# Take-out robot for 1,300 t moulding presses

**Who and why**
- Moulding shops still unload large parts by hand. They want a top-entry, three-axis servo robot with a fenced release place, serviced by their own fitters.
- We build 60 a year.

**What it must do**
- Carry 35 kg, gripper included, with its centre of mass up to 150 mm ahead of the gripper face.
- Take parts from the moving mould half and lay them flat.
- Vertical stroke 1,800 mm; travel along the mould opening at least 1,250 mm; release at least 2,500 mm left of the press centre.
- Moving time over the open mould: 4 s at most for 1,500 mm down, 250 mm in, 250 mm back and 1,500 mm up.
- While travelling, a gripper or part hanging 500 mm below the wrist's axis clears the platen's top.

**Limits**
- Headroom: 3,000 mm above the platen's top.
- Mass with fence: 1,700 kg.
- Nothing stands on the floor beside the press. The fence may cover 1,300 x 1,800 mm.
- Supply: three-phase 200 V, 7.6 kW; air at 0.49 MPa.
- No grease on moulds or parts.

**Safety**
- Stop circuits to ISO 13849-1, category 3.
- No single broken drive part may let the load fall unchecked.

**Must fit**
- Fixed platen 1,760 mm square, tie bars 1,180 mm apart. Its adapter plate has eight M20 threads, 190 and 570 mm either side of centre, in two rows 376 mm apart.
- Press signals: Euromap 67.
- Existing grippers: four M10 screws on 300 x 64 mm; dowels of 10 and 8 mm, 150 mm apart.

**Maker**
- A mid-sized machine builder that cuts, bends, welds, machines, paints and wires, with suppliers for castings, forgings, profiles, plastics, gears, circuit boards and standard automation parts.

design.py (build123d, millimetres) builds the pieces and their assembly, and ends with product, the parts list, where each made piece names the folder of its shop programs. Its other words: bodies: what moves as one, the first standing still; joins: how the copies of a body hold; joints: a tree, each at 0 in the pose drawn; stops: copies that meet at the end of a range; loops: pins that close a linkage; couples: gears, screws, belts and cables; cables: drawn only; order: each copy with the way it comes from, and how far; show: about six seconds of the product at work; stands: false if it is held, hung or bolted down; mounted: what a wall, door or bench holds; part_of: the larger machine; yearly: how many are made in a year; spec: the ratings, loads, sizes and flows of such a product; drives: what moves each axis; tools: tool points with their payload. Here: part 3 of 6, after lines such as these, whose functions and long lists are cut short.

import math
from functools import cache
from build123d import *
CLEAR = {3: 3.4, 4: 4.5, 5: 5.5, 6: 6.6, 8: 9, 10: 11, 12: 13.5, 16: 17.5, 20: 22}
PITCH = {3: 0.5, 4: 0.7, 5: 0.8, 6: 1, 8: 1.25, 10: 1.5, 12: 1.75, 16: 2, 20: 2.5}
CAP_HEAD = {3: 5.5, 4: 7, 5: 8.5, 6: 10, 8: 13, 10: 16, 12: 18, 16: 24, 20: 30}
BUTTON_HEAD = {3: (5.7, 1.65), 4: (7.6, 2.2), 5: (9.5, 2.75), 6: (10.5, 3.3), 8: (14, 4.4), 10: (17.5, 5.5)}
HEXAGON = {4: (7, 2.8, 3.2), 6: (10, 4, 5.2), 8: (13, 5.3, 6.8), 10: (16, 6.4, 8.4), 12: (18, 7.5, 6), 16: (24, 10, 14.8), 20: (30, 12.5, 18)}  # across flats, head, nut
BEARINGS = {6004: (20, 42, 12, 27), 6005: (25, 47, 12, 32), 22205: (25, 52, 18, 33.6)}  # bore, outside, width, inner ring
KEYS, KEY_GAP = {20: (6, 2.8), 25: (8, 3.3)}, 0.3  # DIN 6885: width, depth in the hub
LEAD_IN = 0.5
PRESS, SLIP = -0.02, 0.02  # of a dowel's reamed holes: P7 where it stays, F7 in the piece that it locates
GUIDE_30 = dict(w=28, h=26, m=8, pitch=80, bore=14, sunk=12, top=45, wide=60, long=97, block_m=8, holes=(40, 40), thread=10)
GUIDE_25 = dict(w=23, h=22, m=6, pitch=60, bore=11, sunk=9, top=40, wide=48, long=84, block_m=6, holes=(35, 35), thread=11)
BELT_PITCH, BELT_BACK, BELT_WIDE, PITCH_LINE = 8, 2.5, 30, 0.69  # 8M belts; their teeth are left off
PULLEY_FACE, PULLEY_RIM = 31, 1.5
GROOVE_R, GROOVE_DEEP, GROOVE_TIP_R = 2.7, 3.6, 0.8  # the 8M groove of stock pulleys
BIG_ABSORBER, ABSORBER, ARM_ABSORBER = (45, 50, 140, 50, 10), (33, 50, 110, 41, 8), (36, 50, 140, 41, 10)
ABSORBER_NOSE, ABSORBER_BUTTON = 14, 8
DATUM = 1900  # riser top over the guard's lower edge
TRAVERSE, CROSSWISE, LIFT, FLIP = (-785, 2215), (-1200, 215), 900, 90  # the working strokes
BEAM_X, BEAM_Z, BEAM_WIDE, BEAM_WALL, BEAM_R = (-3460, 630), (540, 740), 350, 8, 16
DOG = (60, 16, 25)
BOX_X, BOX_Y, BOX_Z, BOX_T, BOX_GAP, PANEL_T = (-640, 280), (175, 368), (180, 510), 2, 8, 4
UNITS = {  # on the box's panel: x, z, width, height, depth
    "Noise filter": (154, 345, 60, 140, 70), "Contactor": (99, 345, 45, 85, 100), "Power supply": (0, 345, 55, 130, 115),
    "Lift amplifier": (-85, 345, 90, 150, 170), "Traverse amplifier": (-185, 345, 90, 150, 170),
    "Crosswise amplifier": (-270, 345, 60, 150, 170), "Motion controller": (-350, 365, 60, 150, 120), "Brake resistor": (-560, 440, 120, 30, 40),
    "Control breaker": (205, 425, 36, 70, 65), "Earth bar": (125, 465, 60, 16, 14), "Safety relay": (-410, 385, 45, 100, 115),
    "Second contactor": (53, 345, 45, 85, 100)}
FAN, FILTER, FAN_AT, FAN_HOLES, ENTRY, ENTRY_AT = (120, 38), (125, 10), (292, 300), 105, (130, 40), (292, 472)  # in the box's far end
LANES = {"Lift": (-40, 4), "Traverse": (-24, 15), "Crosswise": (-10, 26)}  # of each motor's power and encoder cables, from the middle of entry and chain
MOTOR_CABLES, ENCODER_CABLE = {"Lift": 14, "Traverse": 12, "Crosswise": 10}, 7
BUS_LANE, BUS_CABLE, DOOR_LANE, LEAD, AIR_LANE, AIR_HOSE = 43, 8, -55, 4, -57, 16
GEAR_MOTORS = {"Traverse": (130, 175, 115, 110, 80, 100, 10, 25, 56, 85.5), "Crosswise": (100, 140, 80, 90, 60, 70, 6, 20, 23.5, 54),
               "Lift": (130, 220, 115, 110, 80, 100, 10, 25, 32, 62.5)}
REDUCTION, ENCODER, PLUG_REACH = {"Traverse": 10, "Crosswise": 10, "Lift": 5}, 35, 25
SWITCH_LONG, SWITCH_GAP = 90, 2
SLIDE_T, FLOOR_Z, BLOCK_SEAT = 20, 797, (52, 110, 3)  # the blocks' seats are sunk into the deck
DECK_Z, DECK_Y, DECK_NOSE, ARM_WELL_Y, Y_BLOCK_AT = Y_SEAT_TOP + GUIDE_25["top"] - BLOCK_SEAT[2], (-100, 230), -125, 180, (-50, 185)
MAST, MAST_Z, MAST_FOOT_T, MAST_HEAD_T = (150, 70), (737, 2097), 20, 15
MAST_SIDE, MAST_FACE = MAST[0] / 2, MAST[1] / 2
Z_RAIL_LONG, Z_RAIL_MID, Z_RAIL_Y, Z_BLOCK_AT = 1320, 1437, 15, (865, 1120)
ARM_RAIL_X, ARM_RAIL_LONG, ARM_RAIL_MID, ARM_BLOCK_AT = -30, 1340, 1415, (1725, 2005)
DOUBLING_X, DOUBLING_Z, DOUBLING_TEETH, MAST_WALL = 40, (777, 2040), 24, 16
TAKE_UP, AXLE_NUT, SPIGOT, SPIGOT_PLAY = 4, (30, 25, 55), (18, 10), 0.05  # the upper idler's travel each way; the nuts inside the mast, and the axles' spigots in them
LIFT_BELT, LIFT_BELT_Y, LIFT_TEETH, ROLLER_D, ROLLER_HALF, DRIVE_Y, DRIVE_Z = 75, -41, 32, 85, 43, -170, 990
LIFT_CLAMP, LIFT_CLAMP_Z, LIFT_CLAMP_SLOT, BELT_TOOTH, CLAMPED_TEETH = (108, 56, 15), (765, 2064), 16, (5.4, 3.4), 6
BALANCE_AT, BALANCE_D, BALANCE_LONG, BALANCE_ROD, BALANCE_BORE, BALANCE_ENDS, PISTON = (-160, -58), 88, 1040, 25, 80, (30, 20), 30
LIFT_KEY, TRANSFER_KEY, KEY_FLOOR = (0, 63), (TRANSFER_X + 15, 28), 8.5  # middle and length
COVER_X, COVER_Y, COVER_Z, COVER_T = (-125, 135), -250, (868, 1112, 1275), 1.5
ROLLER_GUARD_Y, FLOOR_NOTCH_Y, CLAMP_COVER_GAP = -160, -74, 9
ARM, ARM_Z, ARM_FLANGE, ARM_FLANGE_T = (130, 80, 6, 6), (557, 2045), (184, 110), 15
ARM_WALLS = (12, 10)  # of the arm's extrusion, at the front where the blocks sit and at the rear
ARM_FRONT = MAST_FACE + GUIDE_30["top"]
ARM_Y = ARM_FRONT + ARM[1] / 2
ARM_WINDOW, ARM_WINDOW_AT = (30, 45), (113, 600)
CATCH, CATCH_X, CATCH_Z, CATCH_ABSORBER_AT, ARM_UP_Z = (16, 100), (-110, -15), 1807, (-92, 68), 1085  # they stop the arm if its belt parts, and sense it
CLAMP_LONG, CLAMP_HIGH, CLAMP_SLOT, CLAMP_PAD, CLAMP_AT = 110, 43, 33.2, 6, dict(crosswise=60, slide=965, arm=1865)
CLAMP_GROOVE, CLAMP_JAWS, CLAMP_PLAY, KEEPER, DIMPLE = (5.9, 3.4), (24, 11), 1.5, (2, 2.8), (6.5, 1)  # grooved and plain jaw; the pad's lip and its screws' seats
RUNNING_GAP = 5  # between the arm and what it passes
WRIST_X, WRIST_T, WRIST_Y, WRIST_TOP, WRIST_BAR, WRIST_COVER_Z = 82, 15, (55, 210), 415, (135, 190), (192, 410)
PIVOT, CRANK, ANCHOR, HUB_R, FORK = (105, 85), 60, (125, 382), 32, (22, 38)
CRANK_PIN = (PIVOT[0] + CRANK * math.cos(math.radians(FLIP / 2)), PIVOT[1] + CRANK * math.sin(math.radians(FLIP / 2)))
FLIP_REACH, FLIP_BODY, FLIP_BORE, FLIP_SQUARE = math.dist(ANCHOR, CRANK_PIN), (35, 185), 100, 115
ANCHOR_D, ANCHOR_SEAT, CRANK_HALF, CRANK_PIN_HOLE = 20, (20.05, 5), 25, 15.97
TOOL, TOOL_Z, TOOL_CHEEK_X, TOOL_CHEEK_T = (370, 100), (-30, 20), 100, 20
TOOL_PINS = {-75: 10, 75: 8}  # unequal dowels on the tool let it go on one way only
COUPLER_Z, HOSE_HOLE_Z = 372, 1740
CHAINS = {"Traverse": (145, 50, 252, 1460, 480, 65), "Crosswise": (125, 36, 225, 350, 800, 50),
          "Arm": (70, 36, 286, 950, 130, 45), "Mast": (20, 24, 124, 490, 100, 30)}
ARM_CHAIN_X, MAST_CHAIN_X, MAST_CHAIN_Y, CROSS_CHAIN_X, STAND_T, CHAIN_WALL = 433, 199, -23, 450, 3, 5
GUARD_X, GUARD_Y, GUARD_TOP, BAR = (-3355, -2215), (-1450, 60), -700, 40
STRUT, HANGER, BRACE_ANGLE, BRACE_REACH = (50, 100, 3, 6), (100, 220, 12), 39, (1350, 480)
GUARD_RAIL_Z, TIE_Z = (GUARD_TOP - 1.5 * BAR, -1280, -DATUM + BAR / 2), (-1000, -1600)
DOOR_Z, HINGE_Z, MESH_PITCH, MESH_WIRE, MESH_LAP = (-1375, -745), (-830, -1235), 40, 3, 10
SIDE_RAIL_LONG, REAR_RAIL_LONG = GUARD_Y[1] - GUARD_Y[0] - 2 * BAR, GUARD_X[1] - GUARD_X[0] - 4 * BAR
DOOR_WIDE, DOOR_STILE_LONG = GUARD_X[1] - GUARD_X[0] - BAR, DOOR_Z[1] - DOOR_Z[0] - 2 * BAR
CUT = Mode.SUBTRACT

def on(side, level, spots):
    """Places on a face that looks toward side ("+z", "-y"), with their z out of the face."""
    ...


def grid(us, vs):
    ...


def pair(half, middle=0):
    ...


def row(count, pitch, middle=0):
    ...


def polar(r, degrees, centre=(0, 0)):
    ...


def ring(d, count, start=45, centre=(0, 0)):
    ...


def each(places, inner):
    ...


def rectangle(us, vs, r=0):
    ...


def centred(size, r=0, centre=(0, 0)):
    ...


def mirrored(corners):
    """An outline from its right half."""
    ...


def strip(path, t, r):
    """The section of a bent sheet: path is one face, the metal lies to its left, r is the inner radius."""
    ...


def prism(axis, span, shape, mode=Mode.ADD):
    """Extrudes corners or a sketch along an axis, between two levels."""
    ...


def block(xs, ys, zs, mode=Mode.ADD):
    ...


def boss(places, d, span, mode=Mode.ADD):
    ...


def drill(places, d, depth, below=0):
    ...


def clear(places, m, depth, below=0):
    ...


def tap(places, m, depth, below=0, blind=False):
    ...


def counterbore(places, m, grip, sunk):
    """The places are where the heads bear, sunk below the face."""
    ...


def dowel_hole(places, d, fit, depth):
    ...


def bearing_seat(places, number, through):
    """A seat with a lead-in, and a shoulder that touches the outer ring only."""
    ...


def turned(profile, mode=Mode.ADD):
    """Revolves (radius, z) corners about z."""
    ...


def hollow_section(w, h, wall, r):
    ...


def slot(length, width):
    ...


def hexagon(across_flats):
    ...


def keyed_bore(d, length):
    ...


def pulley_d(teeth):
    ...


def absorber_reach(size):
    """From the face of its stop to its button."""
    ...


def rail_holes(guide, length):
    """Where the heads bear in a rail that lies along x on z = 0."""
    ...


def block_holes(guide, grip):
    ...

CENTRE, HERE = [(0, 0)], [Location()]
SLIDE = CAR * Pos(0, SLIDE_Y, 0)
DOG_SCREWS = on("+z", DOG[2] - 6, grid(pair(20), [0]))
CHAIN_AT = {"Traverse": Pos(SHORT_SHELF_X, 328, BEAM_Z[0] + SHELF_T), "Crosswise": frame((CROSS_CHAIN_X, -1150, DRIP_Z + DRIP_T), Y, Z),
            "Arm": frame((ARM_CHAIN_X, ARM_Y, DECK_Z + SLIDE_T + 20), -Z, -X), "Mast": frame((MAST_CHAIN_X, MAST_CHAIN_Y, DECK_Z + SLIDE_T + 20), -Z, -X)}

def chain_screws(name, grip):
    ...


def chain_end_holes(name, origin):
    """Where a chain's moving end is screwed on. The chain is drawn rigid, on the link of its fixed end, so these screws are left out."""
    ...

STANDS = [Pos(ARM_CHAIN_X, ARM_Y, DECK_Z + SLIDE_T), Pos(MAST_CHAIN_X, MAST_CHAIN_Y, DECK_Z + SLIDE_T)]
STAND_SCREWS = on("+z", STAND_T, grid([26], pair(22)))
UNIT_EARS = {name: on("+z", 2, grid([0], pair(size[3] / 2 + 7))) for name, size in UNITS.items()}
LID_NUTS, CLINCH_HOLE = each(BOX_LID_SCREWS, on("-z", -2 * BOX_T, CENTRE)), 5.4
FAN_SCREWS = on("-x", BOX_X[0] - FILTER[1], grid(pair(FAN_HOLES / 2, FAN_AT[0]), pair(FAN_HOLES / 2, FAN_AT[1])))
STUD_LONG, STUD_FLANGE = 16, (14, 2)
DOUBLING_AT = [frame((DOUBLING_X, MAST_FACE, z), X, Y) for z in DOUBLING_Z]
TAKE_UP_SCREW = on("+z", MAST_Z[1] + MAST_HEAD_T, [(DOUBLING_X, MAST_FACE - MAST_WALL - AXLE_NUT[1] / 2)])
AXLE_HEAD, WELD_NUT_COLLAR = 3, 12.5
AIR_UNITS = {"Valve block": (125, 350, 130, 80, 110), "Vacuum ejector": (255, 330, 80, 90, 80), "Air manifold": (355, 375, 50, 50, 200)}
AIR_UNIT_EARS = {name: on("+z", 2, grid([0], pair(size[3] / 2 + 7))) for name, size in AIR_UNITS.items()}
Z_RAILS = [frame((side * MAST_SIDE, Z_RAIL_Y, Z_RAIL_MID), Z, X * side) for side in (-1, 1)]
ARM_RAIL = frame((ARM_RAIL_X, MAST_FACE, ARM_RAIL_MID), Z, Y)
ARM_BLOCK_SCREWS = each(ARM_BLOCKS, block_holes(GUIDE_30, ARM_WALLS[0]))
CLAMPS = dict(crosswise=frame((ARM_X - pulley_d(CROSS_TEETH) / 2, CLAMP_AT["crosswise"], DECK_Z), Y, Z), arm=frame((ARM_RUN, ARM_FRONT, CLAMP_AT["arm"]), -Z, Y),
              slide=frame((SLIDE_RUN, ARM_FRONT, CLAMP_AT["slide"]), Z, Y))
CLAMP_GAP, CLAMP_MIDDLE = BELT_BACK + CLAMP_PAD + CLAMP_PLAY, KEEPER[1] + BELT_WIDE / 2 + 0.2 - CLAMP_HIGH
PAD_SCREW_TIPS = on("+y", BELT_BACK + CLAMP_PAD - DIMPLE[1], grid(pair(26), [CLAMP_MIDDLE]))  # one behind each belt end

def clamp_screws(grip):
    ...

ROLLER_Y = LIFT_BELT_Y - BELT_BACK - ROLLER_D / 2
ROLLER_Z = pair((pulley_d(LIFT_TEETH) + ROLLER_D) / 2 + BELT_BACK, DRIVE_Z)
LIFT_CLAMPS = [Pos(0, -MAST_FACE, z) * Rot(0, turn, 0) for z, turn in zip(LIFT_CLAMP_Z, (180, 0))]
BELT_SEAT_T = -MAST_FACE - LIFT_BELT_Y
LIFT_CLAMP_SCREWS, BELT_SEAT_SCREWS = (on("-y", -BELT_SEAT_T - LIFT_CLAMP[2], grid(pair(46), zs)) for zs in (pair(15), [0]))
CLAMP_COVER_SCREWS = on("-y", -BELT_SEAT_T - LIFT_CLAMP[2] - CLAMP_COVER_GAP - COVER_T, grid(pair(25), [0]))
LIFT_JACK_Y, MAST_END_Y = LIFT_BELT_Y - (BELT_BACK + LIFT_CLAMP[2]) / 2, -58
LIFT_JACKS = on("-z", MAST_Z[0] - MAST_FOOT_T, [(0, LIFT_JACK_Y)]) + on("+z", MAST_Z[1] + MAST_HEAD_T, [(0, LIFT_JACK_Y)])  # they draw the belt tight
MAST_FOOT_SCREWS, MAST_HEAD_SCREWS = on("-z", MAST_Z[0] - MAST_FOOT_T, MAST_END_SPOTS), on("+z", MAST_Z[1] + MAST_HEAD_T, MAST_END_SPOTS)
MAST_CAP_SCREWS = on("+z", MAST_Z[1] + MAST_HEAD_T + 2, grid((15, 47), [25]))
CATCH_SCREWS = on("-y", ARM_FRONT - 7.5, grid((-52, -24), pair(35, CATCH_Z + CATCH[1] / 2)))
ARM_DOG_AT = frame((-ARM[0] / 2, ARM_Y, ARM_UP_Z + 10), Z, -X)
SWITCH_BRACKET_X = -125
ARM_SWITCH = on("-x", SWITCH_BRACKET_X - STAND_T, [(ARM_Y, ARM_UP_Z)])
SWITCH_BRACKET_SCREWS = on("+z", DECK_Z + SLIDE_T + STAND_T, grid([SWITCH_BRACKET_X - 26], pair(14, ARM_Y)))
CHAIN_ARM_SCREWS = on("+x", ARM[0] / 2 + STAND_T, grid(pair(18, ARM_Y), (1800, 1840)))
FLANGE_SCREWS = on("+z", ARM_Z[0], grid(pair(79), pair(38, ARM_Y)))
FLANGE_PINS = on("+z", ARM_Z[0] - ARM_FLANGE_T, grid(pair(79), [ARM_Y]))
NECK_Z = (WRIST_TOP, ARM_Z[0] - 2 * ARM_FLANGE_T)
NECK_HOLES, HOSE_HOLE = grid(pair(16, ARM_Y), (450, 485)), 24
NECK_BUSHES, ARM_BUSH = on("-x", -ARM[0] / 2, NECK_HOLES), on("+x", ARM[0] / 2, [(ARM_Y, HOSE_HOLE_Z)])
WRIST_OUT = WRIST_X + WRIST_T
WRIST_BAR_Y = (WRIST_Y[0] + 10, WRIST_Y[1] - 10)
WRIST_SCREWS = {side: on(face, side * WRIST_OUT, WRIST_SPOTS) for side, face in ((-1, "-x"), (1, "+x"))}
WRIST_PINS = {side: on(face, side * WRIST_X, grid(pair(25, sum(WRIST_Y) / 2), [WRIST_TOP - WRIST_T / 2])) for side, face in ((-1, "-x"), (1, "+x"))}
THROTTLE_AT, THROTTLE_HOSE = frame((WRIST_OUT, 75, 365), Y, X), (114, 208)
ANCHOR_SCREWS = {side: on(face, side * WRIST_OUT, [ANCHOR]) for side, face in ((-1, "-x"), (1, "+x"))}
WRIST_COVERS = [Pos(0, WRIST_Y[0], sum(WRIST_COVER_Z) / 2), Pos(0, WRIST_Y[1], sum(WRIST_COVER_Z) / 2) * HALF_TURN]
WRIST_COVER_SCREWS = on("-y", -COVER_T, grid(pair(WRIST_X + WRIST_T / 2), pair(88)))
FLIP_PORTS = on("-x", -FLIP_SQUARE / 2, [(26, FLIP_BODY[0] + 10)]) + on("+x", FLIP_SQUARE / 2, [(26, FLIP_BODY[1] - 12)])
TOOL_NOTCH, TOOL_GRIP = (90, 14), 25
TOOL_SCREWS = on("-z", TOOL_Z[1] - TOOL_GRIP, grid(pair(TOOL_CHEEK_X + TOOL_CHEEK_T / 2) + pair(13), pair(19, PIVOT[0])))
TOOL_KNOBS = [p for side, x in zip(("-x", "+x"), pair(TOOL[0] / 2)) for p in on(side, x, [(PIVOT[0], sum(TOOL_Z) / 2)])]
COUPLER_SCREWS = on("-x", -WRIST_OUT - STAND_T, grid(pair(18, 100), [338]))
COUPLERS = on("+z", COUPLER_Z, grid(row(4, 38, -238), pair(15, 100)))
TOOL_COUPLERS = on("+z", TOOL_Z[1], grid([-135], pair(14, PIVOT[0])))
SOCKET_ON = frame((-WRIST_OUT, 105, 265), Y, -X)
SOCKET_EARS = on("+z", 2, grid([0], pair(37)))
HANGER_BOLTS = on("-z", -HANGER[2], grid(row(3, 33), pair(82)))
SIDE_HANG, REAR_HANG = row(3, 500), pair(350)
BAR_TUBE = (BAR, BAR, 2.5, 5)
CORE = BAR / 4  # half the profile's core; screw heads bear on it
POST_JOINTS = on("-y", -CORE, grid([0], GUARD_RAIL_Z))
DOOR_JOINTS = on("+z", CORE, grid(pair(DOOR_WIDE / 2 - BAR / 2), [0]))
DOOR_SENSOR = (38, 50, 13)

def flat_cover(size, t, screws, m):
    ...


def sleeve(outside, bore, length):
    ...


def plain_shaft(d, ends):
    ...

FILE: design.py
def make_clamp_pad():
    """Its lip lies under the belt's edge, and the screws' tips sit in its dimples, so that neither can walk out of the fork."""
    with BuildPart() as p:
        block(pair(CLAMP_LONG / 2), (BELT_BACK, BELT_BACK + CLAMP_PAD), (-CLAMP_HIGH, CLAMP_MIDDLE + BELT_WIDE / 2))
        block(pair(CLAMP_LONG / 2), (BELT_BACK - KEEPER[0], BELT_BACK), (-CLAMP_HIGH, KEEPER[1] - CLAMP_HIGH))
        boss(PAD_SCREW_TIPS, DIMPLE[0], (0, DIMPLE[1]), CUT)
    return p.part


def make_switch_bracket():
    x, z = SWITCH_BRACKET_X, DECK_Z + SLIDE_T
    with BuildPart() as p:
        prism("y", pair(24, ARM_Y), strip([(x - 40, z), (x, z), (x, ARM_UP_Z + 16)], STAND_T, STAND_T))
        clear(SWITCH_BRACKET_SCREWS, 6, STAND_T)
        drill(ARM_SWITCH, 12.5, STAND_T)
    return p.part


def make_chain_stand():
    with BuildPart() as p:
        prism("y", pair(35), strip([(0, 200), (0, 0), (40, 0)], STAND_T, STAND_T))
        clear(STAND_SCREWS, 6, STAND_T)
        clear(each([STANDS[0].inverse() * CHAIN_AT["Arm"]], chain_screws("Arm", STAND_T)), 5, STAND_T)
    return p.part


# ================================================================ telescope
MAST_VOID = rectangle(pair(MAST_SIDE - MAST_WALL), (10 - MAST_FACE, MAST_FACE - MAST_WALL), 4)
ARM_VOID = rectangle(pair(ARM[0] / 2 - ARM[2]), (ARM_FRONT + ARM_WALLS[0], ARM_FRONT + ARM[1] - ARM_WALLS[1]), 2)


def make_mast():
    with BuildPart() as p:
        prism("z", MAST_Z, centred(MAST, 3))
        prism("z", MAST_Z, MAST_VOID, CUT)
        tap(each(Z_RAILS, rail_holes(GUIDE_25, Z_RAIL_LONG)), 6, MAST_WALL + 2, GUIDE_25["h"] - GUIDE_25["sunk"])
        tap(each([ARM_RAIL], rail_holes(GUIDE_30, ARM_RAIL_LONG)), 8, MAST_WALL, GUIDE_30["h"] - GUIDE_30["sunk"])
        drill(DOUBLING_AT[:1], SPIGOT[0], MAST_WALL)
        prism("y", (MAST_FACE - MAST_WALL, MAST_FACE), Pos(DOUBLING_X, DOUBLING_Z[1]) * Rot(0, 0, 90) * slot(SPIGOT[0] + 2 * TAKE_UP, SPIGOT[0]), CUT)
        tap(chain_end_holes("Mast", SLIDE), 5, MAST_WALL)
        tap(each(LIFT_CLAMPS, LIFT_CLAMP_SCREWS), 8, 10, BELT_SEAT_T + LIFT_CLAMP[2])
        tap(MAST_FOOT_SCREWS, 8, 18, MAST_FOOT_T, blind=True)
        tap(MAST_HEAD_SCREWS, 8, 18, MAST_HEAD_T, blind=True)
    return p.part


def make_axle_nut():
    """The upper one hangs on the tension screw."""
    wide, thick, high = AXLE_NUT
    with BuildPart() as p:
        block(pair(wide / 2), (wide / 2 - high, wide / 2), (-thick, 0))
        tap(HERE, 10, thick)
        drill(HERE, SPIGOT[0], SPIGOT[1] + 1)
        tap(on("-y", wide / 2 - high, [(0, -thick / 2)]), 8, 20, blind=True)
    return p.part


def make_mast_foot():
    with BuildPart() as p:
        zs = (MAST_Z[0] - MAST_FOOT_T, MAST_Z[0])
        prism("z", zs, [(80, MAST_END_Y, 5), (80, MAST_FACE, 5), (-60, MAST_FACE, 5), (-60, 67, 10), (-82, 97, 10), (-150, 97, 20), (-186, 60, 20), (-186, -84, 25),
                        (-134, -84, 20), (-120, MAST_END_Y, 20)])
        clear(LIFT_JACKS[:1], 6, MAST_FOOT_T)
        clear(MAST_FOOT_SCREWS, 8, MAST_FOOT_T)
        clear(on("+z", MAST_Z[0], [BALANCE_AT]), 20, MAST_FOOT_T)
        drill(on("+z", MAST_Z[0], [CATCH_ABSORBER_AT]), ARM_ABSORBER[0] + 1, MAST_FOOT_T)
    return p.part


def make_mast_head():
    with BuildPart() as p:
        prism("z", (MAST_Z[1], MAST_Z[1] + MAST_HEAD_T), mirrored([(52, MAST_END_Y, 5), (52, -74, 8), (MAST_SIDE - 0.5, -74, 8), (MAST_SIDE - 0.5, MAST_FACE, 5)]))
        clear(MAST_HEAD_SCREWS + TAKE_UP_SCREW, 8, MAST_HEAD_T)
        clear(LIFT_JACKS[1:], 6, MAST_HEAD_T)
        tap(MAST_CAP_SCREWS, 5, MAST_HEAD_T, 2)
    return p.part


def make_mast_cap():
    top = MAST_Z[1] + MAST_HEAD_T
    with BuildPart() as p:
        prism("x", (4, 58), strip([(-8, top), (ARM_FRONT - RUNNING_GAP, top), (ARM_FRONT - RUNNING_GAP, top - 90)], 2, 6))
        boss(TAKE_UP_SCREW, CAP_HEAD[8] + 2, (0, 2), CUT)
        clear(MAST_CAP_SCREWS, 5, 2)
    return p.part


def lift_clamp_plate(ys):
    """Its slots let it slide along the mast."""
    prism("y", ys, centred(LIFT_CLAMP[:2]))
    for q in LIFT_CLAMP_SCREWS:
        prism("y", ys, Pos(q.position.X, q.position.Z) * Rot(0, 0, 90) * slot(LIFT_CLAMP_SLOT, CLEAR[8]), CUT)


def make_belt_seat():
    with BuildPart() as p:
        lift_clamp_plate((-BELT_SEAT_T, 0))
        for z in row(CLAMPED_TEETH, BELT_PITCH):  # grooves for the belt's teeth
            prism("y", (-BELT_SEAT_T, BELT_TOOTH[1] - BELT_SEAT_T), Pos(0, z) * slot(LIFT_BELT + BELT_TOOTH[0], BELT_TOOTH[0]), CUT)
        tap(BELT_SEAT_SCREWS, 5, BELT_SEAT_T, LIFT_CLAMP[2])
    return p.part


def make_lift_clamp():
    with BuildPart() as p:
        lift_clamp_plate((-BELT_SEAT_T - LIFT_CLAMP[2], -BELT_SEAT_T))
        block(pair(LIFT_BELT / 2 + 0.5), (-BELT_SEAT_T - BELT_BACK, -BELT_SEAT_T), pair(LIFT_CLAMP[1] / 2), CUT)
        clear(BELT_SEAT_SCREWS, 5, LIFT_CLAMP[2])
        tap(CLAMP_COVER_SCREWS, 3, 8, CLAMP_COVER_GAP + COVER_T, blind=True)
        tap(on("+z", LIFT_CLAMP[1] / 2, [(0, LIFT_JACK_Y + MAST_FACE)]), 6, 22, blind=True)
    return p.part


def make_clamp_cover():
    front = CLAMP_COVER_SCREWS[0].position.Y
    with BuildPart() as p:
        prism("y", (front, front + COVER_T), centred((LIFT_CLAMP[0] - 4, LIFT_CLAMP[1] - 4), 3))
        clear(CLAMP_COVER_SCREWS, 3, COVER_T)
    return p.part


def make_arm():
    front, rear = ARM_WALLS
    with BuildPart() as p:
        prism("z", ARM_Z, centred(ARM[:2], ARM[3], (0, ARM_Y)))
        prism("z", ARM_Z, ARM_VOID, CUT)
        inner = ARM_BLOCK_SCREWS + each([CLAMPS["arm"]], clamp_screws(front))
        clear(inner, 8, front)
        boss(inner, CAP_HEAD[8] + 1, (ARM[1] - front - rear, ARM[1] - front), CUT)  # ways in for the screws and the driver
        tap(CATCH_SCREWS, 8, front, ARM_FRONT - CATCH_SCREWS[0].position.Y)
        tap(each([ARM_DOG_AT], DOG_SCREWS), 5, ARM[2], DOG[2] - 6)
        tap(CHAIN_ARM_SCREWS, 6, ARM[2], STAND_T)
        drill(ARM_BUSH, HOSE_HOLE, ARM[2])
        prism("x", (-ARM[0] / 2, ARM[2] - ARM[0] / 2), centred(ARM_WINDOW, 8, ARM_WINDOW_AT), CUT)  # to draw the hoses through
        tap(on("-y", ARM_FRONT, grid(pair(12), [730])), 5, front)  # for accessories
    return p.part


def make_catch_plate():
    grip = ARM_FRONT - CATCH_SCREWS[0].position.Y
    with BuildPart() as p:
        block(CATCH_X, (ARM_FRONT - CATCH[0], ARM_FRONT), (CATCH_Z, CATCH_Z + CATCH[1]))
        counterbore(CATCH_SCREWS, 8, grip, CATCH[0] - grip)
    return p.part


def make_chain_arm():
    x0, x1 = ARM[0] / 2 + STAND_T, ARM_CHAIN_X - CHAINS["Arm"][2]
    with BuildPart() as p:
        prism("y", pair(35, ARM_Y), strip([(x0, 1780), (x0, 1870), (x1, 1870), (x1, 2130)], STAND_T, STAND_T))
        clear(CHAIN_ARM_SCREWS, 6, STAND_T)
        clear(chain_end_holes("Arm", SLIDE), 5, STAND_T)
    return p.part


def arm_flange():
    prism("z", (0, ARM_FLANGE_T), centred(ARM_FLANGE, 6))
    prism("z", (0, ARM_FLANGE_T), centred((100, 50), 15), CUT)


def make_arm_flange():
    with BuildPart() as p:
        arm_flange()
        clear(each([Pos(0, -ARM_Y, ARM_FLANGE_T - ARM_Z[0])], FLANGE_SCREWS), 8, ARM_FLANGE_T)
        dowel_hole(each([Pos(0, -ARM_Y, 2 * ARM_FLANGE_T - ARM_Z[0])], FLANGE_PINS), 8, SLIP, ARM_FLANGE_T)
    return p.part


def make_neck_flange():
    with BuildPart() as p:
        arm_flange()
        tap(each([Pos(0, -ARM_Y, ARM_FLANGE_T - ARM_Z[0])], FLANGE_SCREWS), 8, ARM_FLANGE_T)
        dowel_hole(each([Pos(0, -ARM_Y, 2 * ARM_FLANGE_T - ARM_Z[0])], FLANGE_PINS), 8, PRESS, ARM_FLANGE_T)
    return p.part


def make_neck():
    with BuildPart() as p:
        prism("z", NECK_Z, Pos(0, ARM_Y) * hollow_section(*ARM))
        drill(NECK_BUSHES, HOSE_HOLE, ARM[2])  # hoses leave here
    return p.part


# ================================================================ wrist
def make_wrist_roof():
    with BuildPart() as p:
        zs = (WRIST_TOP - WRIST_T, WRIST_TOP)
        prism("z", zs, rectangle(pair(WRIST_X), WRIST_Y))
        prism("z", zs, centred((100, 50), 15, (0, ARM_Y)), CUT)
        tap(WRIST_SCREWS[-1][:3] + WRIST_SCREWS[1][:3], 6, 14, WRIST_T, blind=True)
        dowel_hole(WRIST_PINS[-1] + WRIST_PINS[1], 6, PRESS, 10)
    return p.part


def wrist_side(side):
    (y0, y1), (y, z) = WRIST_Y, PIVOT
    prism("x", sorted((side * WRIST_X, side * WRIST_OUT)), [(y0, WRIST_TOP), (y0, z - 38, 40), (y + 45, z - 38, 40), (y1, WRIST_BAR[0] - 8, 15), (y1, WRIST_TOP)])
    bearing_seat(on("+x" if side > 0 else "-x", side * WRIST_OUT, [PIVOT]), 6005, WRIST_T)
    clear(WRIST_SCREWS[side], 6, WRIST_T)
    dowel_hole([q * Rot(180, 0, 0) for q in WRIST_PINS[side]], 6, SLIP, 8)
    clear(ANCHOR_SCREWS[side], 8, WRIST_T)
    drill(ANCHOR_SCREWS[side], *ANCHOR_SEAT, WRIST_T - ANCHOR_SEAT[1])
    tap([q for q in each(WRIST_COVERS, WRIST_COVER_SCREWS) if q.position.X * side > 0], 4, 10, COVER_T, blind=True)


def make_left_wrist_side():
    with BuildPart() as p:
        wrist_side(-1)
        tap(COUPLER_SCREWS, 6, WRIST_T, STAND_T)
        tap(each([SOCKET_ON], SOCKET_EARS), 4, WRIST_T, 2)
        drill([SOCKET_ON], 9, WRIST_T)  # for the reed switches' lead
    return p.part


def make_right_wrist_side():
    with BuildPart() as p:
        wrist_side(1)
        tap([THROTTLE_AT], 10, WRIST_T)
        drill(on("+x", WRIST_OUT, [THROTTLE_HOSE]), 9, WRIST_T)
    return p.part


def make_wrist_bar():
    with BuildPart() as p:
        block(pair(WRIST_X), pair(10), WRIST_BAR)
        tap(each([Pos(0, -WRIST_BAR_Y[0], 0)], WRIST_SCREWS[-1][3:5] + WRIST_SCREWS[1][3:5]), 6, 14, WRIST_T, blind=True)
        tap(on("-z", WRIST_BAR[0], CENTRE), 10, 25, blind=True)
    return p.part

def make_wrist_cover():
    return flat_cover((2 * WRIST_OUT, WRIST_COVER_Z[1] - WRIST_COVER_Z[0]), COVER_T, WRIST_COVER_SCREWS, 4)


def make_anchor_bar():
    with BuildPart() as p:
        plain_shaft(ANCHOR_D, pair(WRIST_X + ANCHOR_SEAT[1]))
    return p.part


def make_anchor_sleeve():
    return sleeve(ANCHOR_D + 6, ANCHOR_D + 0.2, WRIST_X - 30.2)


def make_pivot_shaft():
    with BuildPart() as p:
        plain_shaft(25, pair(TOOL_CHEEK_X + TOOL_CHEEK_T - 0.5))
    return p.part


def make_pivot_spacer():
    return sleeve(32, 25.1, TOOL_CHEEK_X - WRIST_OUT)


def make_pivot_sleeve():
    return sleeve(32, 25.1, WRIST_OUT - BEARINGS[6005][2] - CRANK_HALF)


def make_crank():
    (y, z), lug = PIVOT, 16
    with BuildPart() as p:
        with BuildSketch(Plane.YZ) as side:
            with Locations(PIVOT):
                Circle(HUB_R)
            with Locations(CRANK_PIN):
                Circle(lug)
            with Locations(((y + CRANK_PIN[0]) / 2, (z + CRANK_PIN[1]) / 2)):
                Rectangle(CRANK, 2 * lug, rotation=FLIP / 2)
            Polygon(*[c[:2] for c in rectangle(pair(HUB_R, y), (TOOL_Z[1], z))], align=None)
            fillet([v for v in side.vertices() if abs(math.dist((v.X, v.Y), PIVOT) - HUB_R) < 0.01 and v.Y > z + 1], 11)
        extrude(amount=CRANK_HALF, both=True)
        with Locations(Pos(0, *CRANK_PIN) * Rot(FLIP / 2, 0, 0)):
            Box(FORK[0], 2 * FORK[1], 70, mode=CUT)
        drill(on("+x", CRANK_HALF, [PIVOT]), 25, 2 * CRANK_HALF)
        drill(on("+x", CRANK_HALF, [CRANK_PIN]), CRANK_PIN_HOLE, 2 * CRANK_HALF)
        tap([q for q in TOOL_SCREWS if abs(q.position.X) < CRANK_HALF], 8, 18, TOOL_GRIP, blind=True)
    return p.part


def make_tool_cheek():
    with BuildPart() as p:
        prism("x", pair(TOOL_CHEEK_T / 2), [(PIVOT[0] + c[0], *c[1:]) for c in mirrored([(48, TOOL_Z[1]), (24, PIVOT[1] + 27, 24)])])
        drill(on("+x", TOOL_CHEEK_T / 2, [PIVOT]), 25, TOOL_CHEEK_T)
        tap(each([Pos(-TOOL_SCREWS[0].position.X, 0, 0)], TOOL_SCREWS[:2]), 8, 18, TOOL_GRIP, blind=True)
    return p.part


def make_tool_plate():
    with BuildPart() as p:
        y, face = PIVOT[0], TOOL_Z[0]
        prism("z", TOOL_Z, centred(TOOL, 12, (0, y)))
        block(pair(TOOL_NOTCH[0] / 2), pair(TOOL[1] / 2, y), (face, face + TOOL_NOTCH[1]), CUT)
        counterbore(TOOL_SCREWS, 8, TOOL_GRIP, TOOL_Z[1] - face - TOOL_GRIP)
        tap(on("-z", face, grid(pair(150), pair(32, y))), 10, 22, blind=True)  # the tool's four M10 screws
        for x, d in TOOL_PINS.items():
            dowel_hole(on("-z", face, [(x, y)]), d, SLIP, 14)
        tap(TOOL_KNOBS, 8, 16, blind=True)
        tap(TOOL_COUPLERS, 10, 25)
        drill(TOOL_COUPLERS, 10 - PITCH[10], TOOL_Z[1] - face)  # air passes through to the tool
        drill(on("-y", y - TOOL[1] / 2, [(0, 2)]), 22, 6)
    return p.part


def make_coupler_bracket():
    with BuildPart() as p:
        prism("y", pair(32, 100), strip([(-WRIST_OUT, 322), (-WRIST_OUT, COUPLER_Z), (-315, COUPLER_Z)], STAND_T, STAND_T))
        clear(COUPLER_SCREWS, 6, STAND_T)
        clear(COUPLERS, 10, STAND_T)
    return p.part


# ================================================================ guard
SLOT = [(BAR / 2, -4.1), (17, -4.1), (17, -10), (13.5, -10), (CORE, -7), (CORE, 7), (13.5, 10), (17, 10), (17, 4.1), (BAR / 2, 4.1), (BAR / 2, BAR / 2, 3)]
PROFILE = [(*polar(math.hypot(*c[:2]), math.degrees(math.atan2(c[1], c[0])) + turn), *c[2:]) for turn in (0, 90, 180, 270) for c in SLOT]  # 40 x 40, slot 8
PROFILE_BORE = 6.8


def make_hanger_plate():
    with BuildPart() as p:
        prism("z", (-HANGER[2], 0), centred(HANGER[:2], 5))
        clear(HANGER_BOLTS, 8, HANGER[2])
    return p.part


def make_strut():
    with BuildPart() as p:
        prism("z", (GUARD_TOP - BEAM_Z[0], -HANGER[2]), hollow_section(*STRUT))
    return p.part


def frame_tube(length, holes):
    with BuildPart() as p:
        prism("x", pair(length / 2), hollow_section(*BAR_TUBE))
        drill(on("+z", BAR / 2, grid(holes, [0])), CAP_HEAD[8] + 1, BAR_TUBE[2])  # the heads bear on the lower wall
        clear(on("-z", -BAR / 2, grid(holes, [0])), 8, BAR_TUBE[2])
    return p.part


def make_frame_side():
    return frame_tube(GUARD_Y[1] - GUARD_Y[0], SIDE_HANG)


def make_frame_end():
    return frame_tube(GUARD_X[1] - GUARD_X[0] - 2 * BAR, REAR_HANG)


def brace_long(reach):
    return reach / math.cos(math.radians(BRACE_ANGLE))


def brace(reach):
    """Along x from its foot on the frame to its head on the strut."""
    with BuildPart() as p:
        prism("x", (-BAR, brace_long(reach) + BAR), hollow_section(*BAR_TUBE))
        split(bisect_by=Plane((0, 0, 0), z_dir=(math.sin(math.radians(BRACE_ANGLE)), 0, math.cos(math.radians(BRACE_ANGLE)))))
        split(bisect_by=Plane((brace_long(reach), 0, 0), z_dir=(-math.cos(math.radians(BRACE_ANGLE)), 0, math.sin(math.radians(BRACE_ANGLE)))))
    return p.part


def make_long_brace():
    return brace(BRACE_REACH[0])


def make_short_brace():
    return brace(BRACE_REACH[1])


def profile(axis, span, tapped=False):
    prism(axis, span, PROFILE)
    ends = on("-" + axis, span[0], CENTRE) + on("+" + axis, span[1], CENTRE)
    drill(ends[:1], PROFILE_BORE, span[1] - span[0])
    if tapped:
        tap(ends, 8, 24)


def through_core(places, far_too=False):
    """A screw's way through the core, and its head's through the slot's lips."""
    clear(places, 8, 2 * CORE)
    boss(places, 13.5, (0, CORE), CUT)
    if far_too:
        drill(places, 13.5, CORE, 2 * CORE)


POST_Z = (-DATUM, GUARD_TOP - BAR)


def make_front_post():
    with BuildPart() as p:
        profile("z", POST_Z)
        through_core(POST_JOINTS)
        tap(on("-y", -CORE, [(0, z + d) for z in HINGE_Z for d in pair(22)]) + on("-x", -CORE, [(0, HINGE_Z[0])]), 6, 2 * CORE)
    return p.part


def make_corner_post():
    with BuildPart() as p:
        profile("z", POST_Z)
        through_core(POST_JOINTS)
        through_core(on("-x", -CORE, grid([0], TIE_Z)), far_too=True)
    return p.part


def make_rear_post():
    with BuildPart() as p:
        profile("z", POST_Z)
        through_core(POST_JOINTS)
        tap(on("-y", -CORE, grid([0], TIE_Z)), 8, 2 * CORE)
    return p.part


def guard_rail(length, hung=()):
    with BuildPart() as p:
        profile("x", pair(length / 2), tapped=True)
        if hung:
            tap(on("+z", CORE, grid(hung, [0])), 8, 2 * CORE)
    return p.part


def make_side_rail():
    return guard_rail(SIDE_RAIL_LONG)


def make_side_top_rail():
    return guard_rail(SIDE_RAIL_LONG, SIDE_HANG)


def make_rear_rail():
    return guard_rail(REAR_RAIL_LONG)


def make_rear_top_rail():
    return guard_rail(REAR_RAIL_LONG, REAR_HANG)


def make_door_rail():
    with BuildPart() as p:
        profile("x", pair(DOOR_WIDE / 2))
        through_core(DOOR_JOINTS)
    return p.part


def make_door_stile():
    with BuildPart() as p:
        profile("z", pair(DOOR_STILE_LONG / 2), tapped=True)
        tap(on("-x", -CORE, grid([0], [z - sum(DOOR_Z) / 2 for z in HINGE_Z])), 6, 2 * CORE)
    return p.part


# ================================================================ bought parts
def shank(m, length, top=0):
    tip = 0.1 * min(m, 6)
    return [(0, -length), (m / 2 - tip, -length), (m / 2, tip - length), (m / 2, top)]


@cache
def screw(size):
    """A standard screw by its name, such as "ISO4762 M8x30"."""
    standard, m, length = screw_size(size)
    with BuildPart() as p:
        if standard == "ISO4762":
            r, top = CAP_HEAD[m] / 2, m
            turned(shank(m, length) + [(r, 0), (r, 0.9 * m), (r - 0.1 * m, m), (0, m)])
        elif standard == "ISO7380":
            r, top = BUTTON_HEAD[m][0] / 2, BUTTON_HEAD[m][1]
            turned(shank(m, length) + [(r, 0), (r, 0.15 * top), (0.85 * r, 0.55 * top, 0.4 * m), (0.45 * r, top), (0, top)])
        elif standard == "ISO10642":
            top = 0
            turned(shank(m, length, -0.62 * m) + [(1.12 * m, 0), (0, 0)])
        elif standard == "ISO4026":
            top = 0
            turned(shank(m, length) + [(0, 0)])
        else:
            turned(shank(m, length) + [(0, 0)])
            prism("z", (0, HEXAGON[m][1]), hexagon(HEXAGON[m][0]))
        if standard != "ISO4017":
            prism("z", (top - 0.45 * m, top), hexagon({"ISO4762": 0.8, "ISO4026": 0.5}.get(standard, 0.6) * m), CUT)
    return p.part


def screw_size(size):
    standard, m, length = size.replace("x", " ").replace(" M", " ").split()
    return standard, float(m), float(length)


def nut(m, across=None, high=None):
    with BuildPart() as p:
        high = high or HEXAGON[m][2]
        prism("z", (0, high), hexagon(across or HEXAGON[m][0]))
        boss(HERE, m, (0, high), CUT)
    return p.part


def weld_nut():
    """DIN 929 M10; its collar centres it in the hole."""
    with BuildPart() as p:
        prism("z", (0, 8), hexagon(17))
        boss(HERE, WELD_NUT_COLLAR - 0.1, (-1.15, 0))
        boss(HERE, 10, (-2, 8), CUT)
    return p.part


def hose_bush():
    r = HOSE_HOLE / 2
    with BuildPart() as p:
        turned([(r - 1, -ARM[2] - 1), (r, -ARM[2] - 1), (r, 0), (r + 2, 0), (r + 2, 2, 1), (r - 1, 2, 1)])
    return p.part


@cache
def inner_ring(number):
    bore, _, width, split_at = BEARINGS[number]
    return sleeve(split_at, bore, width)


@cache
def outer_ring(number):
    _, outside, width, split_at = BEARINGS[number]
    return sleeve(outside, split_at + 0.6, width)


def key(shape):
    with BuildPart() as p:
        prism("x", (KEY_FLOOR, 12.5 + KEYS[25][1] - KEY_GAP), shape)
    return p.part


@cache
def dowel(d, length):
    r, lead = d / 2, d / 10
    with BuildPart() as p:
        turned([(0, 0), (r - lead, 0), (r, lead), (r, length - lead), (r - lead, length), (0, length)])
    return p.part


def pulley_teeth(teeth, face, flanged):
    tip = pulley_d(teeth) / 2
    with BuildSketch() as rim:
        Circle(tip)
        with PolarLocations(tip - GROOVE_DEEP + GROOVE_R, teeth):
            Circle(GROOVE_R, mode=CUT)
        fillet(rim.vertices(), GROOVE_TIP_R)
    extrude(rim.sketch, face)
    for z in (-PULLEY_RIM, face) * flanged:
        turned(rectangle((tip - 6.5, tip + 3.5), (z, z + PULLEY_RIM)))


def keyed_pulley(teeth, face, bore, flanged=False, set_screw=()):
    with BuildPart() as p:
        pulley_teeth(teeth, face, flanged)
        keyed_bore(bore, face)
        for place in set_screw:
            tap([place], 6, 12)
            boss([place], CLEAR[6], (0, 30), CUT)
    return p.part


def idler(teeth):
    with BuildPart() as p:
        pulley_teeth(teeth, PULLEY_FACE, True)
        bearing_seat(on("+z", PULLEY_FACE, CENTRE) + on("-z", 0, CENTRE), 6004, PULLEY_FACE)
    return p.part


def rail_section(guide, play=0):
    w, h = guide["w"] / 2 + play, guide["h"] + play
    return mirrored([(w, 0), (w, 0.3 * h), (w - 3, 0.3 * h + 3), (w - 3, 0.75 * h - 3), (w, 0.75 * h), (w, h - 1.5), (w - 1.5, h)])


def rail(guide, length):
    with BuildPart() as p:
        prism("x", pair(length / 2), rail_section(guide))
        clear(rail_holes(guide, length), guide["m"], guide["h"])
        boss(rail_holes(guide, length), guide["bore"], (0, guide["sunk"]), CUT)
    return p.part


def rail_block(guide):
    top, half, narrow = guide["top"], guide["long"] / 2, guide["w"] + 1
    with BuildPart() as p:
        block(pair(half - 10), pair(guide["wide"] / 2), (top - 18, top))
        block(pair(half - 10), pair(narrow), (6, top))
        block(pair(half), pair(narrow - 1), (6.5, top - 1))  # end caps with wipers
        prism("x", pair(half), rail_section(guide, 0.05), CUT)
        tap(block_holes(guide, 0), guide["block_m"], guide["thread"])
    return p.part


def buffer(size):
    d, high, m = size
    with BuildPart() as p:
        turned(shank(m, 1.5 * m) + [(d / 2, 0), (d / 2, 3), (0.42 * d, high, 0.15 * d), (0, high)])
    return p.part


def absorber(size):
    """Drawn as one piece, with its plunger out."""
    d, stroke, long, *_ = size
    nose, button, rod = ABSORBER_NOSE, ABSORBER_NOSE + stroke, d / 6
    with BuildPart() as p:
        turned(shank(d, long - nose, nose) + [(rod, nose), (rod, button), (0.36 * d, button), (0.36 * d, absorber_reach(size), 1), (0, absorber_reach(size))])
    return p.part


def lifting_eye():
    with BuildPart() as p:
        turned(shank(20, 30) + [(20, 0), (20, 7), (12, 14), (0, 14)])
        with Locations(Pos(0, 0, 35) * Rot(90, 0, 0)):
            Torus(28, 8)
    return p.part


def proximity_switch():
    """Its sensing face is on z = 0."""
    with BuildPart() as p:
        turned([(0, 0), (5, 0), (6, 1), (6, SWITCH_LONG - 4), (4, SWITCH_LONG), (0, SWITCH_LONG)])
    return p.part


def reducer_case(name):
    square, _, d, long, pilot, circle, m, shaft, *_ = GEAR_MOTORS[name]
    with BuildPart() as p:
        turned([(0, -8), (pilot / 2 - 0.5, -8), (pilot / 2 - 0.02, -7), (pilot / 2 - 0.02, 0), (d / 2, 0), (d / 2, long - 25), (0, long - 25)])
        prism("z", (long - 25, long), centred((square, square), 15))
        boss(HERE, shaft + 7.1, (-8, 25), CUT)
        boss(HERE, d - 24, (25, long - 20), CUT)
        boss(HERE, 20.1, (long - 20, long), CUT)
        tap(on("-z", 0, ring(circle, 4)), m, 2 * m)
    return p.part


def reducer_output(name):
    _, _, d, long, *_, shaft, collar, reach = GEAR_MOTORS[name]
    r = shaft / 2 - 0.01
    with BuildPart() as p:
        turned([(0, -reach), (r - LEAD_IN, -reach), (r, LEAD_IN - reach), (r, -collar), (shaft / 2 + 3.5, -collar), (shaft / 2 + 3.5, 25.1),
                (d / 2 - 13, 25.1), (d / 2 - 13, long - 20.2), (0, long - 20.2)])
        block((0, shaft / 2 + KEYS[shaft][1] - KEY_GAP), pair(KEYS[shaft][0] / 2 - 0.01), (2 - reach, -2 - collar))
        tap(on("-z", -reach, CENTRE), 8, 19)
    return p.part


def motor_case(name):
    square, long, _, foot, *_ = GEAR_MOTORS[name]
    end, half = foot + long, square / 2
    with BuildPart() as p:
        prism("z", (foot, foot + 12), centred((square, square), 15))
        prism("z", (foot + 12, end - ENCODER), mirrored([(half - 24, -half), (half, 24 - half), (half, half - 24), (half - 24, half)]))
        turned([(0, end - ENCODER), (0.4 * square, end - ENCODER), (0.4 * square, end, 6), (0, end)])
        for z, d in zip(motor_plugs(name), (32, 22)):
            boss(on("+y", 0, [(0, z)]), d, (0, half + PLUG_REACH))
        boss(HERE, 20.1, (foot, end - 10), CUT)
        boss(HERE, 0.55 * square + 1, (foot + 20, end - ENCODER - 15), CUT)
    return p.part


def motor_plugs(name):
    """Levels of the power plug and the encoder plug."""
    end = GEAR_MOTORS[name][1] + GEAR_MOTORS[name][3]
    return end - ENCODER - 25, end - ENCODER / 2


def motor_rotor(name):
    square, long, _, foot, *_ = GEAR_MOTORS[name]
    with BuildPart() as p:
        boss(HERE, 20, (foot - 20.1, foot + long - 10.1))
        boss(HERE, 0.55 * square, (foot + 20.1, foot + long - ENCODER - 15.1))
    return p.part


def belt_loop(teeth, far_teeth, distance):
    """Round a pulley on the origin and one on +x."""
    tilt = math.degrees(math.acos((pulley_d(teeth) - pulley_d(far_teeth)) / 2 / distance))
    with BuildPart() as p:
        for back, mode in ((BELT_BACK, Mode.ADD), (0, CUT)):
            near, far = pulley_d(teeth) / 2 + back, pulley_d(far_teeth) / 2 + back
            with BuildSketch(Plane.XY.offset((PULLEY_FACE - BELT_WIDE) / 2)):
                with BuildLine():
                    a = ThreePointArc(polar(near, tilt), (-near, 0), polar(near, -tilt))
                    b = ThreePointArc(*[polar(far, angle, (distance, 0)) for angle in (-tilt, 0, tilt)])
                    Line(a @ 1, b @ 0)
                    Line(b @ 1, a @ 0)
                make_face()
            extrude(amount=BELT_WIDE, mode=mode)
    return p.part


def lift_belt():
    """The run along the mast, drawn straight through from clamp to clamp."""
    with BuildPart() as p:
        block(pair(LIFT_BELT / 2), (LIFT_BELT_Y - BELT_BACK, LIFT_BELT_Y), (LIFT_CLAMP_Z[0] - LIFT_CLAMP[1] / 2, LIFT_CLAMP_Z[1] + LIFT_CLAMP[1] / 2))
        with Locations(*[(0, LIFT_BELT_Y + BELT_TOOTH[1] / 2, z) for clamp in LIFT_CLAMP_Z for z in row(CLAMPED_TEETH, BELT_PITCH, clamp)]):
            Box(LIFT_BELT, BELT_TOOTH[1], BELT_TOOTH[0])
    return p.part


def lift_bight():
    """The part of the lift belt that wraps both rollers and the drive pulley."""
    r, back, y = pulley_d(LIFT_TEETH) / 2, ROLLER_D / 2, LIFT_BELT_Y - BELT_BACK
    with BuildPart() as p:
        with BuildSketch(Plane.YZ):
            for centre, radius in [((DRIVE_Y, DRIVE_Z), r), ((ROLLER_Y, ROLLER_Z[0]), back), ((ROLLER_Y, ROLLER_Z[1]), back)]:
                with Locations(centre):
                    Circle(radius + BELT_BACK)
                    Circle(radius, mode=CUT)
            Polygon(*[c[:2] for c in rectangle((DRIVE_Y, ROLLER_Y), pair(200, DRIVE_Z))], align=None, mode=CUT)
            for z in pair(r + BELT_BACK / 2, DRIVE_Z):
                with Locations(((DRIVE_Y + ROLLER_Y) / 2, z)):
                    Rectangle(ROLLER_Y - DRIVE_Y, BELT_BACK)
            Polygon(*[c[:2] for c in rectangle((-300, y), ROLLER_Z)], align=None, mode=Mode.INTERSECT)
        extrude(amount=LIFT_BELT / 2, both=True)
    return p.part


def chain_link(name, s):
    """The place so far along a cable chain's middle line, its x along the chain."""
    _, thick, high, fixed, _, _ = CHAINS[name]
    r = (high - thick) / 2
    turn = min(max(s - fixed, 0) / r, math.pi)
    return Pos(-fixed, 0, high / 2) * Rot(0, math.degrees(turn), 0) * Pos(fixed + r * turn - s, 0, -r)


def chain_long(name):
    _, thick, high, fixed, moving, _ = CHAINS[name]
    return fixed + math.pi * (high - thick) / 2 + moving


def cable_chain(name):
    wide, thick, high, fixed, moving, pitch = CHAINS[name]
    inside, links = wide - 2 * min(6, wide / 5), int(chain_long(name) // pitch)
    with BuildPart() as p:
        for half, inset, mode in ((wide / 2, 0, Mode.ADD), (inside / 2, CHAIN_WALL, CUT)):
            path = [(moving - fixed, high - inset), (inset - fixed - high / 2, high - inset), (inset - fixed - high / 2, inset), (0, inset)]
            prism("y", pair(half), strip(path, thick - 2 * inset, high / 2 - thick + inset - 0.5), mode)
        with Locations(*[chain_link(name, (k + 0.5) * pitch) for k in range(2, links - 1)]):
            Box(0.6 * pitch, inside, 1.3 * thick, mode=CUT)
        with Locations(*[chain_link(name, (k + 0.5) * pitch) * Pos(0, 0, z) for k in range(2, links - 1) for z in pair(thick / 2)]):
            Box(0.12 * pitch, wide, 0.6 * thick, mode=CUT)
        tap(chain_screws(name, 0), 5, CHAIN_WALL)
    return p.part


def balance_cylinder():
    r, top = BALANCE_D / 2, BALANCE_LONG
    with BuildPart() as p:
        turned([(0, -SLIDE_T), (20, -SLIDE_T), (20, 0), (r, 0), (r, 50), (r - 1, 50), (r - 1, top - 50), (r, top - 50), (r, top, 4), (0, top)])
        boss(HERE, BALANCE_ROD + 0.1, (-SLIDE_T, BALANCE_ENDS[0]), CUT)
        boss(HERE, BALANCE_BORE, (BALANCE_ENDS[0], top - BALANCE_ENDS[1]), CUT)
        drill(on("+y", r, [(0, 25)]), AIR_HOSE + 1, 8)
        tap(on("-z", 0, ring(66, 4)), 8, 18)
        tap(on("+z", top, CENTRE), 20, BALANCE_ENDS[1])
    return p.part


def balance_rod():
    """From its shoulder on the mast's foot. Its piston has the same room beyond each of the lift's buffers."""
    r, bore = BALANCE_ROD / 2, BALANCE_BORE / 2 - 0.05
    piston = FLOOR_Z + SLIDE_T + (BALANCE_ENDS[0] + BALANCE_LONG - BALANCE_ENDS[1] - PISTON + LIFT) / 2 - MAST_Z[0]
    with BuildPart() as p:
        turned(shank(20, 42) + [(r + 4, 0), (r + 4, 10), (r, 10), (r, piston), (bore, piston), (bore, piston + PISTON), (0, piston + PISTON)])
    return p.part


def breather():
    with BuildPart() as p:
        turned(shank(20, 12) + [(28, 0), (28, 10, 3), (18, 10), (18, 48, 4), (0, 48)])
        boss(HERE, 12, (-12, 48), CUT)
    return p.part


def flip_cylinder():
    """Along z from its rear eye."""
    with BuildPart() as p:
        prism("z", FLIP_BODY, centred((FLIP_SQUARE, FLIP_SQUARE), 16))
        prism("x", pair(30), mirrored([(16, FLIP_BODY[0]), (16, -16, 15)]))
        drill(on("+x", 30, CENTRE), ANCHOR_D + 0.06, 60)
        boss(HERE, FLIP_BORE, (FLIP_BODY[0] + 15, FLIP_BODY[1] - 20), CUT)
        boss(HERE, BALANCE_ROD + 0.1, (FLIP_BODY[1] - 20, FLIP_BODY[1]), CUT)
        boss(FLIP_PORTS, 14, (0, 8))
    return p.part


def flip_rod():
    piston = FLIP_BODY[0] + 15
    with BuildPart() as p:
        boss(HERE, FLIP_BORE - 0.1, (piston, piston + 25))
        boss(HERE, BALANCE_ROD, (piston, FLIP_REACH - 65))
        block(pair(10.5), pair(7), (FLIP_REACH - 65, FLIP_REACH))
        boss(on("+x", 0, [(0, FLIP_REACH)]), 28, pair(10.5))
        drill(on("+x", 10.5, [(0, FLIP_REACH)]), 16.06, 21)
    return p.part


def throttle():
    """An elbow with its needle's knob on top."""
    with BuildPart() as p:
        turned(shank(10, 20) + [(7, 0), (7, 18), (0, 18)])
        prism("z", (0, 6), hexagon(17))
        upright = on("+y", 0, [(0, 18)])
        for d, span in ((18, (-20, 22)), (6, (22, 38)), (14, (38, 48))):
            boss(upright, d, span)
    return p.part


def panel_unit(size):
    """A case on two ears, with a terminal strip on its face and fins on its side."""
    wide, high, deep = size[2:]
    with BuildPart() as p:
        prism("z", (0, deep - 10), centred((wide, high), 2))
        block(pair(0.3 * wide), pair(0.4 * high), (deep - 10, deep))
        block(pair(min(wide / 2, 15)), pair(high / 2 + 14), (0, 2))
        with Locations(*[(wide / 2, 0, z) for z in row(int(deep // 25), 10, 0.35 * deep)]):
            Box(0.3 * wide, high, 5, mode=CUT)
        clear(on("+z", 2, grid([0], pair(high / 2 + 7))), 4, 2)
    return p.part


def earth_bar():
    wide, high, deep = UNITS["Earth bar"][2:]
    with BuildPart() as p:
        block(pair(wide / 2), pair(high / 2), (0, deep - 4))
        boss(on("+z", deep - 4, grid(row(6, 10), [0])), 7, (0, 4))
        block(pair(8), pair(high / 2 + 14), (0, 2))
        clear(UNIT_EARS["Earth bar"], 4, 2)
    return p.part


def earth_stud():
    d, t = STUD_FLANGE
    with BuildPart() as p:
        turned(shank(6, STUD_LONG, -t) + [(d / 2, -t), (d / 2, 0), (0, 0)])
    return p.part


def clinch_nut():
    with BuildPart() as p:
        turned([(2, -1.9), (CLINCH_HOLE / 2, -1.9), (CLINCH_HOLE / 2, 0), (4, 0), (4, 2), (2, 2)])
    return p.part


def fan():
    """On the inside of the box's end; its rotor is drawn as one with its frame."""
    size, deep = FAN
    xs = (BOX_X[0] + BOX_T, BOX_X[0] + BOX_T + deep)
    with BuildPart() as p:
        prism("x", xs, centred((size, size), 6, FAN_AT))
        drill(on("+x", xs[1], [FAN_AT]), size - 4, deep)
        boss(on("+x", xs[1], [FAN_AT]), 50, (4 - deep, 0))
        with Locations(*[Pos(xs[1] - 2, *FAN_AT) * Rot(turn, 0, 0) for turn in (0, 90)]):
            Box(4, size - 2, 6)
        clear(FAN_SCREWS, 4, deep, FILTER[1] + BOX_T)
    return p.part


def fan_filter():
    """A louvred grille over a mat, which is left out."""
    size, deep = FILTER
    xs = (BOX_X[0] - deep, BOX_X[0])
    with BuildPart() as p:
        prism("x", xs, centred((size, size), 6, FAN_AT))
        for z in row(9, 12):
            prism("x", xs, centred((size - 34, 7), 0, (FAN_AT[0], FAN_AT[1] + z)), CUT)
        clear(FAN_SCREWS, 4, deep)
    return p.part


def cable_entry():
    """A split grommet strip that grips each cable."""
    lanes = [(DOOR_LANE, LEAD), (BUS_LANE, BUS_CABLE)] + [c for name, at in LANES.items() for c in zip(at, (MOTOR_CABLES[name], ENCODER_CABLE))]
    with BuildPart() as p:
        prism("x", (BOX_X[0], BOX_X[0] + BOX_T + 2), centred(ENTRY, 15, ENTRY_AT))
        prism("x", (BOX_X[0] - 8, BOX_X[0]), centred([size + 10 for size in ENTRY], 20, ENTRY_AT))
        for lane, d in lanes:
            drill(on("-x", BOX_X[0] - 8, [(ENTRY_AT[0] + lane, ENTRY_AT[1])]), d + 0.2, 20)
    return p.part


def door_sensor():
    wide, high, deep = DOOR_SENSOR
    with BuildPart() as p:
        prism("z", (0, deep), centred((wide, high), 3))
        block(pair(4), pair(high / 2 - 5), (-2, 0))  # a rib in the profile's slot
        clear(on("+z", deep, CENTRE), 6, deep + 2)
    return p.part


def valve_block():
    wide, high, deep = AIR_UNITS["Valve block"][2:]
    with BuildPart() as p:
        prism("z", (0, 35), centred((wide, high), 2))
        for x in row(3, 42):
            prism("z", (35, deep), centred((39, high - 10), 2, (x, 0)))
        block(pair(15), pair(high / 2 + 14), (0, 2))
        boss(on("-y", -high / 2, grid(row(6, 21), [18])), 12, (0, 6))
        clear(AIR_UNIT_EARS["Valve block"], 4, 2)
    return p.part
